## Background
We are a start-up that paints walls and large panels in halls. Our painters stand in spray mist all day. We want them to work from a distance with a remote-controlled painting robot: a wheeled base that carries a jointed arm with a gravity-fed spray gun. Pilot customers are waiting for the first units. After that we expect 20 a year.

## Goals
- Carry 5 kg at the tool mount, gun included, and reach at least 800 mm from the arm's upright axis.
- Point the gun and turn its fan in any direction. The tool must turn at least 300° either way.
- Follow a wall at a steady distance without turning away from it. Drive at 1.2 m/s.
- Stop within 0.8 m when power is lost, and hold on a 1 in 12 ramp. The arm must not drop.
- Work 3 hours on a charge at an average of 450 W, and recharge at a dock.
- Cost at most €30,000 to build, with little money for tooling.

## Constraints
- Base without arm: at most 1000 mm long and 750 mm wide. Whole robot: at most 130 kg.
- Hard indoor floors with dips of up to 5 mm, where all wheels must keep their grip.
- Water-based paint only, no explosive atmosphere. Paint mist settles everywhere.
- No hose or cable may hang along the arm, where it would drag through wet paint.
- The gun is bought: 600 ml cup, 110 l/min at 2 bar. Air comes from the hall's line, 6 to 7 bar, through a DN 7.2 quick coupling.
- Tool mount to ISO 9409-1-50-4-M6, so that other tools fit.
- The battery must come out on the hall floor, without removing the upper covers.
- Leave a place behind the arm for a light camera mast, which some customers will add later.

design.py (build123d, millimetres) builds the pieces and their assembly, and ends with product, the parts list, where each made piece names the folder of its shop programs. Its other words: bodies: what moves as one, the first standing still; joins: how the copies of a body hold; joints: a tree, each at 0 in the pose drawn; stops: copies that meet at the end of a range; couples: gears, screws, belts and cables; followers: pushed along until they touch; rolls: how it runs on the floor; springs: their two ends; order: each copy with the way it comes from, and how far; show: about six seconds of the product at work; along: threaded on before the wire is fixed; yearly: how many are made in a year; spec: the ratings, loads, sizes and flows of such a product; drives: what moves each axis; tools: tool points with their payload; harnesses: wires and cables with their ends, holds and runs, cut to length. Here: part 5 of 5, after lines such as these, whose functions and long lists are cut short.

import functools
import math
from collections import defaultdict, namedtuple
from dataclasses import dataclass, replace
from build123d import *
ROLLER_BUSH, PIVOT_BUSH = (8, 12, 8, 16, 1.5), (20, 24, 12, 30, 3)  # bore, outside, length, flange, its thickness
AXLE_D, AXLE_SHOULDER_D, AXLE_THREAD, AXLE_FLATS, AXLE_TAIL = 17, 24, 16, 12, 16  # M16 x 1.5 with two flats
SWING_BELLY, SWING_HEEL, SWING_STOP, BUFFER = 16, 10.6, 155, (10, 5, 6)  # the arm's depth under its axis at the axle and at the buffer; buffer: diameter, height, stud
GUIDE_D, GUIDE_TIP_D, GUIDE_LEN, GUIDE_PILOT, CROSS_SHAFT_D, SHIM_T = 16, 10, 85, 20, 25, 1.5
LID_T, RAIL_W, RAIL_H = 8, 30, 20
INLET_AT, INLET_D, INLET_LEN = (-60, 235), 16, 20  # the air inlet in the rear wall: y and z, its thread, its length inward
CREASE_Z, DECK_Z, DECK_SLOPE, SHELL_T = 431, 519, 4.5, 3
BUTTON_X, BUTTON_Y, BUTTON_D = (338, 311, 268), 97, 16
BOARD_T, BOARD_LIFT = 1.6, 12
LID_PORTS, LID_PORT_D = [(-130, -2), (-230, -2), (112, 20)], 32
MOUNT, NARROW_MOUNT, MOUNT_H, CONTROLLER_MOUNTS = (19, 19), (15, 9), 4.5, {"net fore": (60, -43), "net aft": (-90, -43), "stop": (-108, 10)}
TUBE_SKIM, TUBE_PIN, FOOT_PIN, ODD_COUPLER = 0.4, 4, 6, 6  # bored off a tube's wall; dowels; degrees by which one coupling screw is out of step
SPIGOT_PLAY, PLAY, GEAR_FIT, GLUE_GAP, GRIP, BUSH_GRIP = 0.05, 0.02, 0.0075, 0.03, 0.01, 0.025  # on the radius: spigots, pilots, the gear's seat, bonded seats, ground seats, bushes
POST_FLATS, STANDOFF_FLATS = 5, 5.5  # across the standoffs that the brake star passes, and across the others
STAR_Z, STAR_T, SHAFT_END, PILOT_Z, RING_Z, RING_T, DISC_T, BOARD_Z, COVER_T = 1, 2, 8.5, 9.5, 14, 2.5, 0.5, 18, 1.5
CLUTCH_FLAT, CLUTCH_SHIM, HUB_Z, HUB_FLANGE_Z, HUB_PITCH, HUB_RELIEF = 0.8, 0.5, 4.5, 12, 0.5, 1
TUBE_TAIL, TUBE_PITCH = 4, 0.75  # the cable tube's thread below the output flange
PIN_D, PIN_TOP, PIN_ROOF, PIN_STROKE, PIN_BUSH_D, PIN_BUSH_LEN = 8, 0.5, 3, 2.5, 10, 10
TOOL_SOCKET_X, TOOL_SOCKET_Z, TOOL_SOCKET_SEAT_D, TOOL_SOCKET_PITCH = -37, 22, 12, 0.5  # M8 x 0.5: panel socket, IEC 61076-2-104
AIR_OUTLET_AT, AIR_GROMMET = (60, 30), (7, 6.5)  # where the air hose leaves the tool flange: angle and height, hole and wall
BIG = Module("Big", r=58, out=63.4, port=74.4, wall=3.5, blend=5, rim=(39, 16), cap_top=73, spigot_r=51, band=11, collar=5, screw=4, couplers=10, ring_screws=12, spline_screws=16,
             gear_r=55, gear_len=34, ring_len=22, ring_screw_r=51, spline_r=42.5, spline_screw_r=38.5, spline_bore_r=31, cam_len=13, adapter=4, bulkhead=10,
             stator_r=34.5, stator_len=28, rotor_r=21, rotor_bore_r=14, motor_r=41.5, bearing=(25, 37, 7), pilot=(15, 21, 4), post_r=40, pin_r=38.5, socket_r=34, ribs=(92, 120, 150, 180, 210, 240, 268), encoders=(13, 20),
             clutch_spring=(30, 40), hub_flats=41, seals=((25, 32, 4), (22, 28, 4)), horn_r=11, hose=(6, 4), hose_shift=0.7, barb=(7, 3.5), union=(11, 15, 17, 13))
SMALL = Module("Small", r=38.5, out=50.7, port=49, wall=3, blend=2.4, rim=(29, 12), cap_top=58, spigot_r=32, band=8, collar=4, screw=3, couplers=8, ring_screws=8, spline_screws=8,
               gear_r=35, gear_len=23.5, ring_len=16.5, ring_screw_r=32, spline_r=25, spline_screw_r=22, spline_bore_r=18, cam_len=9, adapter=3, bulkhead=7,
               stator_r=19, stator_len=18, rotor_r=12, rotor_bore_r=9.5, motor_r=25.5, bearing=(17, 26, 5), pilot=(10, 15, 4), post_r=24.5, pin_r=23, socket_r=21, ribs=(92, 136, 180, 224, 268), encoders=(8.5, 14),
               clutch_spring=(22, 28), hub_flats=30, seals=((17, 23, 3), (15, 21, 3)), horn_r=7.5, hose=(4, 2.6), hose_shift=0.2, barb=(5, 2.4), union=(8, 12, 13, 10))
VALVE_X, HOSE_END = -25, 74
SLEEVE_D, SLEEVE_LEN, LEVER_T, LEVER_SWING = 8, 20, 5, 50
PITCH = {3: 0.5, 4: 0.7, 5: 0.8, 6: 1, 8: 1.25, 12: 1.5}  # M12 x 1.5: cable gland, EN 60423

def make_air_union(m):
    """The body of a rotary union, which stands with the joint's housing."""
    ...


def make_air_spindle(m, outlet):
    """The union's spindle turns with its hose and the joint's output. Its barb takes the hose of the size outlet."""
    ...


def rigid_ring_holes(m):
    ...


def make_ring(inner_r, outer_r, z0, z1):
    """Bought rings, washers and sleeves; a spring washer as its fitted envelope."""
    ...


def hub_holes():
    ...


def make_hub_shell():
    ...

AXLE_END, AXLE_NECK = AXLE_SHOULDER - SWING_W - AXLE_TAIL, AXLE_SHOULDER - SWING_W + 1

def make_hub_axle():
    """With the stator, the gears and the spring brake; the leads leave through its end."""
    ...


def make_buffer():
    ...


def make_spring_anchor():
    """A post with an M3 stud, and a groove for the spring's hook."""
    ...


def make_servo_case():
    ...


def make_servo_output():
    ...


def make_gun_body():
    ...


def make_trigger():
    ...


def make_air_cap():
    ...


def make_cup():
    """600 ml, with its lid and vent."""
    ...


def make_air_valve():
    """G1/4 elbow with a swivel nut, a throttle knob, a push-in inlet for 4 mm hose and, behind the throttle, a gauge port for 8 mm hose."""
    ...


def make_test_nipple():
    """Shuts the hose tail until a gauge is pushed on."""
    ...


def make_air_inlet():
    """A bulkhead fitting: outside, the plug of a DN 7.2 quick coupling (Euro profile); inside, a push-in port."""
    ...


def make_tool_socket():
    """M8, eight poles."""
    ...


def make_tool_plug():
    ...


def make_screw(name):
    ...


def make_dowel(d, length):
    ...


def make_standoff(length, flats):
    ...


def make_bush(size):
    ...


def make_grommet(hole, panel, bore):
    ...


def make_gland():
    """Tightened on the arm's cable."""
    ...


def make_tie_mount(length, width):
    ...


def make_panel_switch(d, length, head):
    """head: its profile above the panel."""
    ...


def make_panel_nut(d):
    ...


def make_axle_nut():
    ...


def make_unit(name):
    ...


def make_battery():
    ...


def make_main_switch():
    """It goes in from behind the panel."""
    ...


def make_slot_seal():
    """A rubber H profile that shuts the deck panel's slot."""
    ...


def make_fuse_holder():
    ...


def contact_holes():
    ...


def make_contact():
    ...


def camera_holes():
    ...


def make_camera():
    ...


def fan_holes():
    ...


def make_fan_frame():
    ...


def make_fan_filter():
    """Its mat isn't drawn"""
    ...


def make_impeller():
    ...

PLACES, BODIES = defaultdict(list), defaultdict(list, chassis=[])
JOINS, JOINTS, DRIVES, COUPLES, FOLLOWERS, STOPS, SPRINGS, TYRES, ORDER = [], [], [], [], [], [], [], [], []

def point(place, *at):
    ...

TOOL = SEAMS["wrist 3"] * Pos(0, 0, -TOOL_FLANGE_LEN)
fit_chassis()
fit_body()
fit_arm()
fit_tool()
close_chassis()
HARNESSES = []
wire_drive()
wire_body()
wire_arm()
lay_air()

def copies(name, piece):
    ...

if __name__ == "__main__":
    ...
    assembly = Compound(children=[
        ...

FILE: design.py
        *copies("Brake bush", make_ring(PIN_D / 2, PIN_BUSH_D / 2 + BUSH_GRIP, -PIN_BUSH_LEN, 0)),  # Brake bush
        *copies("Hub motor shell", make_hub_shell()),  # Hub motor shell
        *copies("Hub motor axle", make_hub_axle()),  # Hub motor axle
        *copies("Axle nut", make_axle_nut()),  # Axle nut
        *copies("Shaft shim", make_ring(4.2, PIVOT_BUSH[3] / 2, 0, SHIM_T)),  # Shaft shim
        *copies("Rebound buffer", make_buffer()),  # Rebound buffer
        *copies("Roller bush", make_bush(ROLLER_BUSH)),  # Roller bush
        *copies("Pivot bush", make_bush(PIVOT_BUSH)),  # Pivot bush
        *copies("Battery", make_battery()),  # Battery
        *copies("Main fuse", make_fuse_holder()),  # Main fuse
        *copies("Charging contact", make_contact()),  # Charging contact
        *copies("Depth camera", make_camera()),  # Depth camera
        *copies("Arm controller", make_unit("Arm controller")),  # Arm controller
        *copies("Converter", make_unit("Converter")),  # Converter
        *copies("Computer", make_unit("Computer")),  # Computer
        *copies("Radio", make_unit("Radio")),  # Radio
        *copies("Fan frame", make_fan_frame()),  # Fan frame
        *copies("Fan impeller", make_impeller()),  # Fan impeller
        *copies("Fan filter", make_fan_filter()),  # Fan filter

        *copies("Stop button", make_panel_switch(22, 36, [(14.5, 0), (14.5, 8), (10, 8), (10, 14), (20, 14, 1), (20, 28, 6), (0, 30)])),  # Stop button
        *copies("Main switch", make_main_switch()),  # Main switch
        *copies("Switch nut", make_panel_nut(22)),  # Switch nut
        *copies("Push button", make_panel_switch(BUTTON_D, 18, [(12, 0), (11, 3, 1), (8, 3), (7.5, 5, 1), (0, 5)])),  # Push button
        *copies("Button nut", make_panel_nut(BUTTON_D)),  # Button nut
        *copies("Lid grommet", make_grommet(LID_PORT_D, LID_T, 26)),  # Lid grommet
        *copies("Deck grommet", make_grommet(14, SHELL_T, 10)),  # Deck grommet
        *copies("Slot seal", make_slot_seal()),  # Slot seal
        *copies("Cable gland", make_gland()),  # Cable gland
        *copies("Insert M3", make_ring(1.5, 2, -5, 0)),  # Insert M3
        *copies("Washer 5", make_ring(2.65, 7.5, 0, 1.2)),  # Washer 5
        *copies("Washer 3", make_ring(1.6, 4.5, 0, 0.8)),  # Washer 3
        *copies("Big tube nut", make_panel_nut(BIG.pilot[0])),  # Big tube nut
        *copies("Small tube nut", make_panel_nut(SMALL.pilot[0])),  # Small tube nut
        *copies("Tie mount", make_tie_mount(*MOUNT)),  # Tie mount
        *copies("Narrow tie mount", make_tie_mount(*NARROW_MOUNT)),  # Narrow tie mount
        *copies("Tool socket", make_tool_socket()),  # Tool socket
        *copies("Tool plug", make_tool_plug()),  # Tool plug
        *copies("Gun body", make_gun_body()),  # Gun body
        *copies("Trigger", make_trigger()),  # Trigger
        *copies("Air cap", make_air_cap()),  # Air cap
        *copies("Paint cup", make_cup()),  # Paint cup
        *copies("Air valve", make_air_valve()),  # Air valve
        *copies("Air hose", make_ring(2.5, 4, 20, HOSE_END)),  # Air hose
        *copies("Test nipple", make_test_nipple()),  # Test nipple
        *copies("Air inlet", make_air_inlet()),  # Air inlet
        *copies("Inlet nut", make_panel_nut(INLET_D)),  # Inlet nut
        *copies("Big air union", make_air_union(BIG)),  # Big air union
        *copies("Big air spindle", make_air_spindle(BIG, BIG)),  # Big air spindle
        *copies("Reducing air union", make_air_union(BIG)),  # Reducing air union
        *copies("Reducing air spindle", make_air_spindle(BIG, SMALL)),  # Reducing air spindle
        *copies("Small air union", make_air_union(SMALL)),  # Small air union
        *copies("Small air spindle", make_air_spindle(SMALL, SMALL)),  # Small air spindle
        *copies("Air grommet", make_grommet(*AIR_GROMMET, SMALL.hose[0])),  # Air grommet
        *copies("Servo case", make_servo_case()),  # Servo case
        *copies("Servo output", make_servo_output()),  # Servo output
        *copies("Long standoff", make_standoff(BOARD_Z, POST_FLATS)),  # Long standoff
        *copies("Short standoff", make_standoff(BOARD_LIFT, STANDOFF_FLATS)),  # Short standoff
        *copies("Dowel 6x12", make_dowel(6, 12)),  # Dowel 6x12
        *copies("Dowel 4x6", make_dowel(TUBE_PIN, 6)),  # Dowel 4x6
        *copies("Spring anchor", make_spring_anchor()),  # Spring anchor
        *copies("Lever sleeve", make_ring(2.15, SLEEVE_D / 2, 0, SLEEVE_LEN)),  # Lever sleeve
        *copies("Button screw M3x12", make_screw("ISO7380 M3x12")),  # Button screw M3x12
        *copies("Button screw M3x20", make_screw("ISO7380 M3x20")),  # Button screw M3x20
        *copies("Button screw M3x5", make_screw("ISO7380 M3x5")),  # Button screw M3x5
        *copies("Button screw M3x6", make_screw("ISO7380 M3x6")),  # Button screw M3x6
        *copies("Button screw M4x10", make_screw("ISO7380 M4x10")),  # Button screw M4x10
        *copies("Button screw M4x25", make_screw("ISO7380 M4x25")),  # Button screw M4x25
        *copies("Button screw M4x6", make_screw("ISO7380 M4x6")),  # Button screw M4x6
        *copies("Button screw M5x10", make_screw("ISO7380 M5x10")),  # Button screw M5x10
        *copies("Button screw M5x12", make_screw("ISO7380 M5x12")),  # Button screw M5x12
        *copies("Cap screw M3x10", make_screw("ISO4762 M3x10")),  # Cap screw M3x10
        *copies("Cap screw M3x25", make_screw("ISO4762 M3x25")),  # Cap screw M3x25
        *copies("Cap screw M4x12", make_screw("ISO4762 M4x12")),  # Cap screw M4x12
        *copies("Cap screw M4x25", make_screw("ISO4762 M4x25")),  # Cap screw M4x25
        *copies("Cap screw M4x35", make_screw("ISO4762 M4x35")),  # Cap screw M4x35
        *copies("Cap screw M5x30", make_screw("ISO4762 M5x30")),  # Cap screw M5x30
        *copies("Cap screw M6x14", make_screw("ISO4762 M6x14")),  # Cap screw M6x14
        *copies("Cap screw M6x20", make_screw("ISO4762 M6x20")),  # Cap screw M6x20
        *copies("Cap screw M8x20", make_screw("ISO4762 M8x20")),  # Cap screw M8x20
        *copies("Cap screw M8x25", make_screw("ISO4762 M8x25")),  # Cap screw M8x25
        *copies("Cap screw M8x30", make_screw("ISO4762 M8x30")),  # Cap screw M8x30
        *copies("Cap screw M8x60", make_screw("ISO4762 M8x60")),  # Cap screw M8x60
        *copies("Sunk screw M3x10", make_screw("ISO10642 M3x10")),  # Sunk screw M3x10
        *copies("Sunk screw M3x6", make_screw("ISO10642 M3x6")),  # Sunk screw M3x6
        *copies("Sunk screw M4x12", make_screw("ISO10642 M4x12")),  # Sunk screw M4x12
        *copies("Flanged screw M6x16", make_screw("ISO7380-2 M6x16")),  # Flanged screw M6x16
        *copies("Sunk screw M6x35", make_screw("ISO10642 M6x35")),  # Sunk screw M6x35
        *copies("Tapping screw 2.9x9.5", make_screw("TAPPING 2.9x9.5")),  # Tapping screw 2.9x9.5
    ])


def made(folder, material, finish, **more):
    return {"folder": folder, "material": material, "finish": finish, **more}


def bought(name, finish=None, grams=None, threads=None, **more):
    return {key: value for key, value in {"bought": name, "finish": finish, "grams": grams, "threads": threads, **more}.items() if value}


def thread(male, d, pitch, z0, z1):
    return {"male": male, "d": d, "pitch": pitch, "from": [0, 0, z0], "to": [0, 0, z1]}


def threads(holes):
    return [{"male": False, "d": h.d, "pitch": PITCH[h.d], "from": h.at, "to": tuple(Vector(h.at) + Vector(h.along) * h.thread)} for h in holes]


def hub_threads(m, male):
    top = m.top * male
    return [thread(male, 2 * m.stub_r, HUB_PITCH, top + HUB_Z, top + SHAFT_END - HUB_RELIEF * (not male))]


def standoff_threads(length):
    return [thread(True, 3, 0.5, 0, -6), thread(False, 3, 0.5, length, length - 7)]


BLACK, CHARCOAL, SLATE, SILVER, PALE = "#262b2f paint", "#2f3534 plastic", "#555c59 paint", "#c6c4c1 paint", "#b5b5ad paint"
GREY, BLUE, GREEN = "#8d8d8a paint", "#9cc2dc paint", "green plastic"
BIG_GEAR, SMALL_GEAR = (f"hollow strain wave reducer size {size}, 100:1, with crossed roller bearing" for size in (25, 14))
BIG_MOTOR, SMALL_MOTOR = "frameless servo motor 69 x 28, 48 V, 1.6 N m rated, 4 N m peak", "frameless servo motor 38 x 18, 48 V, 0.24 N m rated, 0.6 N m peak"
HUB_MOTOR, FAN_UNIT = "geared brushless hub motor 24 V 150 W with Hall sensors and spring-applied brake, 8 N m at the wheel", "fan with motor, 60 x 15, 24 V 2 W"
SOLENOID = "push solenoid actuator 120 ohm, 1.2 W held at 12 V, 1.2 N over 2.5 mm pulsed at 48 V, board mounting"
BIG_UNION, REDUCING_UNION, SMALL_UNION = (f"miniature rotary air union, angled, 1 MPa, push-in port {a.hose[0]} mm, sleeved barb {b.hose[0]} mm" for a, b in ((BIG, BIG), (BIG, SMALL), (SMALL, SMALL)))
SPRAY_GUN, SERVO_UNIT = "gravity-fed LVLP spray gun with 600 ml cup, sprung trigger and air valve", "RS-485 bus servo 24 V, 3.3 N m at 0.7 A"

product = {
    "name": "Mobile spray-painting manipulator",
    "yearly": 20,
    "pieces": {
        "Chassis channel": made("chassis_channel", "mild steel S235", BLACK),
        "Front wall": made("front_wall", "mild steel S235", BLACK),
        "Rear wall": made("rear_wall", "mild steel S235", BLACK),
        "Bumper": made("bumper", "mild steel S235", BLACK),
        "Camera guard": made("camera_guard", "mild steel S235", BLACK),
        "Battery tray": made("battery_tray", "mild steel S235", BLACK),
        "Battery pod": made("battery_pod", "steel DC01", BLACK),
        "Battery strap": made("battery_strap", "galvanised steel DX51D", "zinc steel"),
        "Battery pad": made("battery_pad", "foam", "black rubber"),
        "Battery stop": made("battery_stop", "aluminium 6061-T6", "aluminium"),
        "Belly plate": made("belly_plate", "aluminium 6061-T6", BLACK),
        "Top rail": made("top_rail", "aluminium 6061-T6", "aluminium"),
        "Lid": made("lid", "aluminium 6061-T6", BLACK),
        "Cross shaft": made("cross_shaft", "steel C45", "blackened steel"),
        "Swing arm": made("swing_arm", "aluminium 6061-T6", "aluminium"),
        "Torque plate": made("torque_plate", "structural steel S355", "zinc steel"),
        "Spring guide": made("spring_guide", "acetal (POM)", "white plastic"),
        "Suspension spring": made("suspension_spring", "spring steel", "blackened steel"),
        "Rear suspension spring": made("rear_suspension_spring", "spring steel", "blackened steel"),
        "Left-hand wheel plate": made("left_hand_wheel_plate", "structural steel S355", PALE),
        "Right-hand wheel plate": made("right_hand_wheel_plate", "structural steel S355", PALE),
        "Roller": made("roller", "rubber NR", "black rubber"),
        "Roller core": made("roller_core", "aluminium 6061-T6", "aluminium"),
        "Roller axle": made("roller_axle", "stainless steel 303", "stainless steel"),
        "Arm post": made("arm_post", "aluminium 6061-T6", "aluminium"),
        "Arm plate": made("arm_plate", "aluminium 6061-T6", "aluminium"),
        "Riser": made("riser", "aluminium 6061-T6", BLACK),
        "Front deck post": made("front_deck_post", "aluminium 6061-T6", "aluminium"),
        "Rear deck post": made("rear_deck_post", "aluminium 6061-T6", "aluminium"),
        "Deck frame": made("deck_frame", "aluminium 5052-H32", "aluminium"),
        "Deck tape": made("deck_tape", "foam", "black rubber"),
        "Shell": made("shell", "ABS", SILVER),
        "Tub": made("tub", "ABS", CHARCOAL),
        "Fascia": made("fascia", "ABS", "#0d0e14 plastic"),
        "Fascia post": made("fascia_post", "ABS", "black plastic"),
        "Switch plate": made("switch_plate", "aluminium 5052-H32", "aluminium"),
        "Deck panel": made("deck_panel", "aluminium 5052-H32", SLATE),
        "Mast cover": made("mast_cover", "aluminium 5052-H32", SLATE),
        "Left tail panel": made("left_tail_panel", "PA12", "#2f3534 paint"),
        "Left scoop": made("left_scoop", "PA12", "black plastic"),
        "Left tail lens": made("left_tail_lens", "resin", "#f01838 plastic"),
        "Left head lens": made("left_head_lens", "resin", "#2a2ad8 plastic"),
        "Left head lamp board": made("left_head_lamp_board", "FR4", GREEN),
        "Right tail panel": made("right_tail_panel", "PA12", "#2f3534 paint"),
        "Right scoop": made("right_scoop", "PA12", "black plastic"),
        "Right tail lens": made("right_tail_lens", "resin", "#f01838 plastic"),
        "Right head lens": made("right_head_lens", "resin", "#2a2ad8 plastic"),
        "Right head lamp board": made("right_head_lamp_board", "FR4", GREEN),
        "Tail lamp board": made("tail_lamp_board", "FR4", GREEN),
        "Wheel board": made("wheel_board", "FR4", GREEN),
        "Power board": made("power_board", "FR4", GREEN),
        "Foot": made("foot", "aluminium 6061-T6", "aluminium"),
        "Necked housing": made("necked_housing", "aluminium A356", GREY),
        "Elbow counterpart": made("elbow_counterpart", "aluminium A356", GREY),
        "Upper tube": made("upper_tube", "aluminium 6061-T6", "aluminium"),
        "Forearm tube": made("forearm_tube", "aluminium 6061-T6", "aluminium"),
        "Upper tube flange": made("upper_tube_flange", "aluminium 6061-T6", "aluminium"),
        "Forearm elbow flange": made("forearm_elbow_flange", "aluminium 6061-T6", "aluminium"),
        "Forearm wrist flange": made("forearm_wrist_flange", "aluminium 6061-T6", "aluminium"),
        "Tool board": made("tool_board", "FR4", GREEN),
        "Tool flange": made("tool_flange", "aluminium 6061-T6", "aluminium"),
        "Big housing": made("big_housing", "aluminium A356", GREY),
        "Big cap": made("big_cap", "PA12", BLUE),
        "Big gasket": made("big_gasket", "foam", "black rubber"),
        "Big rubber ring": made("big_rubber_ring", "rubber NBR", "black rubber"),
        "Big slide ring": made("big_slide_ring", "PTFE", "black plastic"),
        "Big seam seal": made("big_seam_seal", "foam", "black rubber"),
        "Big output flange": made("big_output_flange", "aluminium 7075-T6", "aluminium"),
        "Big cable tube": made("big_cable_tube", "stainless steel 304", "stainless steel"),
        "Big rotor shaft": made("big_rotor_shaft", "steel C45", "steel", threads=hub_threads(BIG, True)),
        "Big adapter plate": made("big_adapter_plate", "aluminium 7075-T6", "aluminium"),
        "Big encoder hub": made("big_encoder_hub", "aluminium 6061-T6", "aluminium", threads=hub_threads(BIG, False)),
        "Big brake star": made("big_brake_star", "wear steel 450 HB", "blackened steel"),
        "Big clutch washer": made("big_clutch_washer", "phosphor bronze", "bronze"),
        "Big pressure washer": made("big_pressure_washer", "phosphor bronze", "bronze"),
        "Big wire bush": made("big_wire_bush", "PA12", "black plastic"),
        "Big cover plate": made("big_cover_plate", "aluminium 5052-H32", "aluminium"),
        "Big drive board": made("big_drive_board", "FR4", GREEN),
        "Small housing": made("small_housing", "aluminium A356", GREY),
        "Small cap": made("small_cap", "PA12", BLUE),
        "Small gasket": made("small_gasket", "foam", "black rubber"),
        "Small rubber ring": made("small_rubber_ring", "rubber NBR", "black rubber"),
        "Small slide ring": made("small_slide_ring", "PTFE", "black plastic"),
        "Small seam seal": made("small_seam_seal", "foam", "black rubber"),
        "Small output flange": made("small_output_flange", "aluminium 7075-T6", "aluminium"),
        "Small cable tube": made("small_cable_tube", "stainless steel 304", "stainless steel"),
        "Small rotor shaft": made("small_rotor_shaft", "steel C45", "steel", threads=hub_threads(SMALL, True)),
        "Small adapter plate": made("small_adapter_plate", "aluminium 7075-T6", "aluminium"),
        "Small encoder hub": made("small_encoder_hub", "aluminium 6061-T6", "aluminium", threads=hub_threads(SMALL, False)),
        "Small brake star": made("small_brake_star", "wear steel 450 HB", "blackened steel"),
        "Small clutch washer": made("small_clutch_washer", "phosphor bronze", "bronze"),
        "Small pressure washer": made("small_pressure_washer", "phosphor bronze", "bronze"),
        "Small wire bush": made("small_wire_bush", "PA12", "black plastic"),
        "Small cover plate": made("small_cover_plate", "aluminium 5052-H32", "aluminium"),
        "Small drive board": made("small_drive_board", "FR4", GREEN),
        "Brake spring": made("brake_spring", "stainless steel 304", "stainless steel"),
        "Brake pin": made("brake_pin", "tool steel O1", "steel"),
        "Wire anchor": made("wire_anchor", "PA12", "black plastic"),
        "Wrist wire anchor": made("wrist_wire_anchor", "PA12", "black plastic"),
        "Gun bracket": made("gun_bracket", "aluminium 6061-T6", "aluminium"),
        "Gun clamp": made("gun_clamp", "aluminium 6061-T6", "aluminium"),
        "Servo plate": made("servo_plate", "aluminium 5052-H32", "aluminium"),
        "Trigger lever": made("trigger_lever", "aluminium 6061-T6", "aluminium"),
        "Return spring": made("return_spring", "spring steel", "blackened steel"),
        "Big flexspline": bought(BIG_GEAR, "steel", 620),
        "Big rigid ring": bought(BIG_GEAR, "steel", 560, threads(rigid_ring_holes(BIG))),
        "Big wave generator": bought(BIG_GEAR, "steel", 130),
        "Big stator": bought(BIG_MOTOR, "copper", 275),
        "Big rotor": bought(BIG_MOTOR, "blackened steel", 85),
        "Big rotor bearing outer ring": bought("BEARING 6805"),
        "Big pilot bearing outer ring": bought("thin-section ball bearing 6702-2RS 15 x 21 x 4", "steel", 2),
        "Big rotor bearing inner ring": bought("BEARING 6805"),
        "Big pilot bearing inner ring": bought("thin-section ball bearing 6702-2RS 15 x 21 x 4", "steel", 1),
        "Big wave washer": bought("wave spring washer for bearing 6805, 150 N at 1.5 mm, 2.85 free", "blackened steel", 1),
        "Big spring washer": bought("crest-to-crest wave spring washer 30 x 40, 300 N at 7.5 mm, 12.2 free", "blackened steel", 9),
        "Big clutch shim": bought("shim ring DIN 988, 30 x 42 x 0.5", "steel", 2.7),
        "Big motor seal": bought("radial shaft lip seal 25 x 32 x 4, NBR, without spring", "black rubber", 2.3, material="rubber"),
        "Big output seal": bought("radial shaft lip seal 22 x 28 x 4, NBR, without spring", "black rubber", 1.8, material="rubber"),
        "Big rotor encoder ring": bought(f"reflective optical code disc, {2 * BIG.encoders[1]:g} mm, 150 lines an inch", "stainless steel", 2.4),
        "Big output encoder ring": bought(f"two-pole sintered NdFeB encoder magnet ring, N45SH, {2 * BIG.encoders[0]:g} x {BIG.pilot[0]} x {RING_T} mm", "steel", 6.6),
        "Small flexspline": bought(SMALL_GEAR, "steel", 190),
        "Small rigid ring": bought(SMALL_GEAR, "steel", 130, threads(rigid_ring_holes(SMALL))),
        "Small wave generator": bought(SMALL_GEAR, "steel", 35),
        "Small stator": bought(SMALL_MOTOR, "copper", 70),
        "Small rotor": bought(SMALL_MOTOR, "blackened steel", 20),
        "Small rotor bearing outer ring": bought("BEARING 6803"),
        "Small pilot bearing outer ring": bought("thin-section ball bearing 6700-2RS 10 x 15 x 4", "steel", 1.2),
        "Small rotor bearing inner ring": bought("BEARING 6803"),
        "Small pilot bearing inner ring": bought("thin-section ball bearing 6700-2RS 10 x 15 x 4", "steel", 0.7),
        "Small wave washer": bought("wave spring washer for bearing 6803, 55 N at 1.5 mm, 2.85 free", "blackened steel", 0.5),
        "Small spring washer": bought("crest-to-crest wave spring washer 22 x 28, 50 N at 7.5 mm, 14.5 free", "blackened steel", 2.6),
        "Small clutch shim": bought("shim ring DIN 988, 22 x 30 x 0.5", "steel", 1.3),
        "Small motor seal": bought("radial shaft lip seal 17 x 23 x 3, NBR, without spring", "black rubber", 1.3, material="rubber"),
        "Small output seal": bought("radial shaft lip seal 15 x 21 x 3, NBR, without spring", "black rubber", 1, material="rubber"),
        "Small rotor encoder ring": bought(f"reflective optical code disc, {2 * SMALL.encoders[1]:g} mm, 150 lines an inch", "stainless steel", 1.2),
        "Small output encoder ring": bought(f"two-pole sintered NdFeB encoder magnet ring, N45SH, {2 * SMALL.encoders[0]:g} x {SMALL.pilot[0]} x {RING_T} mm", "steel", 2.8),
        "Brake coil": bought(SOLENOID, "zinc steel", 7),
        "Brake plunger": bought(SOLENOID, "steel", 1.4),
        "Brake bush": bought("wrapped steel-backed PTFE bush 8 x 10 x 10", "zinc steel", 2),
        "Hub motor shell": bought(HUB_MOTOR, "#3a3d40 paint", 1900, threads(hub_holes())),
        "Hub motor axle": bought(HUB_MOTOR, "zinc steel", 2150, [thread(True, AXLE_THREAD, 1.5, AXLE_END, AXLE_NECK)]),
        "Axle nut": bought("ISO4035 M16x1.5"),
        "Shaft shim": bought("ground shim washer 8.4 x 30 x 1.5", "steel", 8),
        "Rebound buffer": bought("rubber buffer 10 x 5 with M4 x 6 stud", "black rubber", 1.8, [thread(True, 4, PITCH[4], 0, -BUFFER[2])]),
        "Roller bush": bought("flanged sintered bronze bush 8 x 12 x 9.5", "bronze", 5),
        "Pivot bush": bought("flanged sintered bronze bush 20 x 24 x 15", "bronze", 17),
        "Battery": bought("LiFePO4 battery pack 24 V 75 Ah with protection board and thermistor, 100 A, M6 terminals and end handle", "#26437a plastic", 15000),
        "Main fuse": bought("fuse holder with leads and 80 A maxi blade fuse, 32 V", "black plastic", 45),
        "Charging contact": bought("insulated docking contact 76 x 22, 20 A, with 6.3 mm tab", "stainless steel", 35, threads(contact_holes())),
        "Depth camera": bought("stereo depth camera, USB-C, 5 V 3.5 W", "aluminium", 72, threads(camera_holes())),
        "Arm controller": bought("arm controller 48 V DC with two-channel safety inputs and outputs, 18 A electronic fuse and braking chopper, 20 W", "#b9bcc0 paint", 3200),
        "Converter": bought("DC-DC converter 24 V to 48 V 20 A", "aluminium", 1300),
        "Computer": bought("fanless industrial computer 24 V 25 W with CAN", "#33363a paint", 900),
        "Radio": bought("wireless router 24 V 5 W with inner aerials", "#33363a paint", 130),
        "Fan frame": bought(FAN_UNIT, "black plastic", 28, threads(fan_holes())),
        "Fan impeller": bought(FAN_UNIT, "black plastic", 14),
        "Fan filter": bought("filter guard 60 x 60 with G4 mat", "black plastic", 12),
        "Stop button": bought("emergency stop button 22 mm, two NC contacts, 24 V 3 A", "#c8202a plastic", 45, [thread(True, 22, 1, 0, -36)]),
        "Main switch": bought("battery isolator switch 22 mm, 32 V 100 A, M6 terminals", "black plastic", 90, [thread(True, 22, 1, 0, 10)]),
        "Switch nut": bought("panel nut M22 x 1", "zinc steel", 5, [thread(False, 22, 1, 0, -3)]),
        "Push button": bought("push button switch 16 mm, 24 V 2 A", "black plastic", 12, [thread(True, BUTTON_D, 1, 0, -18)]),
        "Button nut": bought("panel nut M16 x 1", "zinc steel", 3, [thread(False, BUTTON_D, 1, 0, -3)]),
        "Lid grommet": bought("rubber grommet 32 x 8, bore 26", "black rubber", 5, material="rubber"),
        "Deck grommet": bought("rubber grommet 14 x 3, bore 10", "black rubber", 1, material="rubber"),
        "Slot seal": bought("rubber H profile for a 7 mm slot in 3 mm sheet", "black rubber", 1.5, material="rubber"),
        "Cable gland": bought("GLAND M12", "black plastic"),
        "Insert M3": bought("INSERT M3x5"),
        "Washer 5": bought("large washer ISO 7093, 5.3 x 15 x 1.2", "zinc steel", 1.4),
        "Washer 3": bought("large washer ISO 7093, 3.2 x 9 x 0.8", "zinc steel", 0.4),
        "Big tube nut": bought("panel nut M15 x 0.75", "brass", 3, [thread(False, BIG.pilot[0], TUBE_PITCH, 0, -3)]),
        "Small tube nut": bought("panel nut M10 x 0.75", "brass", 2, [thread(False, SMALL.pilot[0], TUBE_PITCH, 0, -3)]),
        "Tie mount": bought("self-adhesive mount for ties, 19 x 19", "black plastic", 1),
        "Narrow tie mount": bought("mount for ties, 15 x 9, for bonding", "black plastic", 0.5),
        "Tool socket": bought("panel socket M8, 8 poles, with leads", "stainless steel", 6, [thread(True, 8, TOOL_SOCKET_PITCH, 0, -8)]),
        "Tool plug": bought("angled plug M8, 8 poles", "black plastic", 8),
        "Gun body": bought(SPRAY_GUN, "#e08a12 paint", 330),
        "Trigger": bought(SPRAY_GUN, "chrome", 30),
        "Air cap": bought(SPRAY_GUN, "chrome", 45),
        "Paint cup": bought(SPRAY_GUN, "#efecea plastic", 130),
        "Air valve": bought(SPRAY_GUN, "brass", 45),
        "Air hose": bought("PU air hose 8 x 5, tail for a test gauge", "black rubber", 2),
        "Test nipple": bought("self-closing test nipple with 5 mm barb, 1 MPa", "blackened steel", 2),
        "Air inlet": bought("bulkhead air coupling nipple DN 7.2, M16 x 1, with push-in port 6 mm, 1 MPa", "stainless steel", 45, [thread(True, INLET_D, 1, 0, -INLET_LEN)]),
        "Inlet nut": bought("panel nut M16 x 1", "zinc steel", 3, [thread(False, INLET_D, 1, 0, -3)]),
        "Big air union": bought(BIG_UNION, "brass", 15),
        "Big air spindle": bought(BIG_UNION, "stainless steel", 2.4),
        "Reducing air union": bought(REDUCING_UNION, "brass", 15),
        "Reducing air spindle": bought(REDUCING_UNION, "stainless steel", 2.4),
        "Small air union": bought(SMALL_UNION, "brass", 6),
        "Small air spindle": bought(SMALL_UNION, "stainless steel", 1),
        "Air grommet": bought("rubber grommet 7 x 6.5, bore 4", "grey rubber", 0.4, material="rubber"),
        "Servo case": bought(SERVO_UNIT, "#9aa7b4 paint", 150),
        "Servo output": bought(SERVO_UNIT, "steel", 10, [thread(False, 3, 0.5, 1.8 + LEVER_T, -2)]),
        "Long standoff": bought(f"hexagon standoff M3 x 18, male and female, {POST_FLATS} across flats", "brass", 3.3, standoff_threads(BOARD_Z)),
        "Short standoff": bought("hexagon standoff M3 x 12, male and female", "brass", 2.6, standoff_threads(BOARD_LIFT)),
        "Dowel 6x12": bought("ISO2338 6x12"),
        "Dowel 4x6": bought("ISO2338 4x6"),
        "Spring anchor": bought("grooved anchor post M3, 4 x 11", "stainless steel", 1.1, [thread(True, 3, 0.5, 0, -3)]),
        "Lever sleeve": bought("brass spacer 4.3 x 8 x 20", "brass", 6),
        "Button screw M3x12": bought("ISO7380 M3x12"),
        "Button screw M3x20": bought("ISO7380 M3x20"),
        "Button screw M3x5": bought("ISO7380 M3x5"),
        "Button screw M3x6": bought("ISO7380 M3x6"),
        "Button screw M4x10": bought("ISO7380 M4x10"),
        "Button screw M4x25": bought("ISO7380 M4x25"),
        "Button screw M4x6": bought("ISO7380 M4x6"),
        "Button screw M5x10": bought("ISO7380 M5x10 with nylon patch", "zinc steel"),
        "Button screw M5x12": bought("ISO7380 M5x12", "blackened steel"),
        "Cap screw M3x10": bought("ISO4762 M3x10"),
        "Cap screw M3x25": bought("ISO4762 M3x25"),
        "Cap screw M4x12": bought("ISO4762 M4x12"),
        "Cap screw M4x25": bought("ISO4762 M4x25"),
        "Cap screw M4x35": bought("ISO4762 M4x35"),
        "Cap screw M5x30": bought("ISO4762 M5x30"),
        "Cap screw M6x14": bought("ISO4762 M6x14"),
        "Cap screw M6x20": bought("ISO4762 M6x20"),
        "Cap screw M8x20": bought("ISO4762 M8x20"),
        "Cap screw M8x25": bought("ISO4762 M8x25"),
        "Cap screw M8x30": bought("ISO4762 M8x30"),
        "Cap screw M8x60": bought("ISO4762 M8x60"),
        "Sunk screw M3x10": bought("ISO10642 M3x10"),
        "Sunk screw M3x6": bought("ISO10642 M3x6", "blackened steel"),
        "Sunk screw M4x12": bought("ISO10642 M4x12"),
        "Flanged screw M6x16": bought("flanged button head screw M6 x 16, 10.9, flange 13.6", "zinc steel", 5.5, [thread(True, 6, 1, 0, -16)]),
        "Sunk screw M6x35": bought("ISO10642 M6x35"),
        "Tapping screw 2.9x9.5": bought("TAPPING 2.9x9.5"),
    },
    "bodies": BODIES,
    "joins": JOINS,
    "joints": JOINTS,
    "stops": STOPS,
    "couples": COUPLES,
    "followers": FOLLOWERS,
    "springs": SPRINGS,
    "drives": DRIVES,
    "rolls": {"along": [1, 0, 0], "wheels": TYRES},  # the mecanum wheels also drive it sideways and turn it on the spot
    "tools": [{"on": "Tool flange-1", "at": point(TOOL), "payload_kg": 5}],
    "harnesses": HARNESSES,
    "order": ORDER,
    "show": [
        {"move": {"roll": 350}, "seconds": 1.2},
        {"move": {"base": -25, "shoulder": -25, "elbow": 35, "wrist 1": -80, "wrist 2": 25, "wrist 3": 15}, "seconds": 1.3},
        {"move": {"spray": LEVER_SWING}, "seconds": 0.3},
        {"move": {"base": 35, "wrist 2": -35, "wrist 3": -15}, "seconds": 1.1},
        {"move": {"shoulder": -35, "elbow": 25, "wrist 1": -100}, "seconds": 0.5},
        {"move": {"base": -25, "wrist 2": 25, "wrist 3": 15}, "seconds": 1.1},
        {"move": {"spray": 0}, "seconds": 0.3},
        {"move": {"roll": 0, "base": 0, "shoulder": 0, "elbow": 0, "wrist 1": 0, "wrist 2": 0, "wrist 3": 0}, "seconds": 1.4},
    ],
    "spec": {"grams": 111000, "volts": 24, "watts": 450, "run_hours": 3, "mates": [["Tool flange-1", "PCD 50"]],
             "work": [{"drive": "spray", "by": "motor", "out": "trigger", "travel": 11.5, "newtons": 1500, "rated": 1000}]},
}
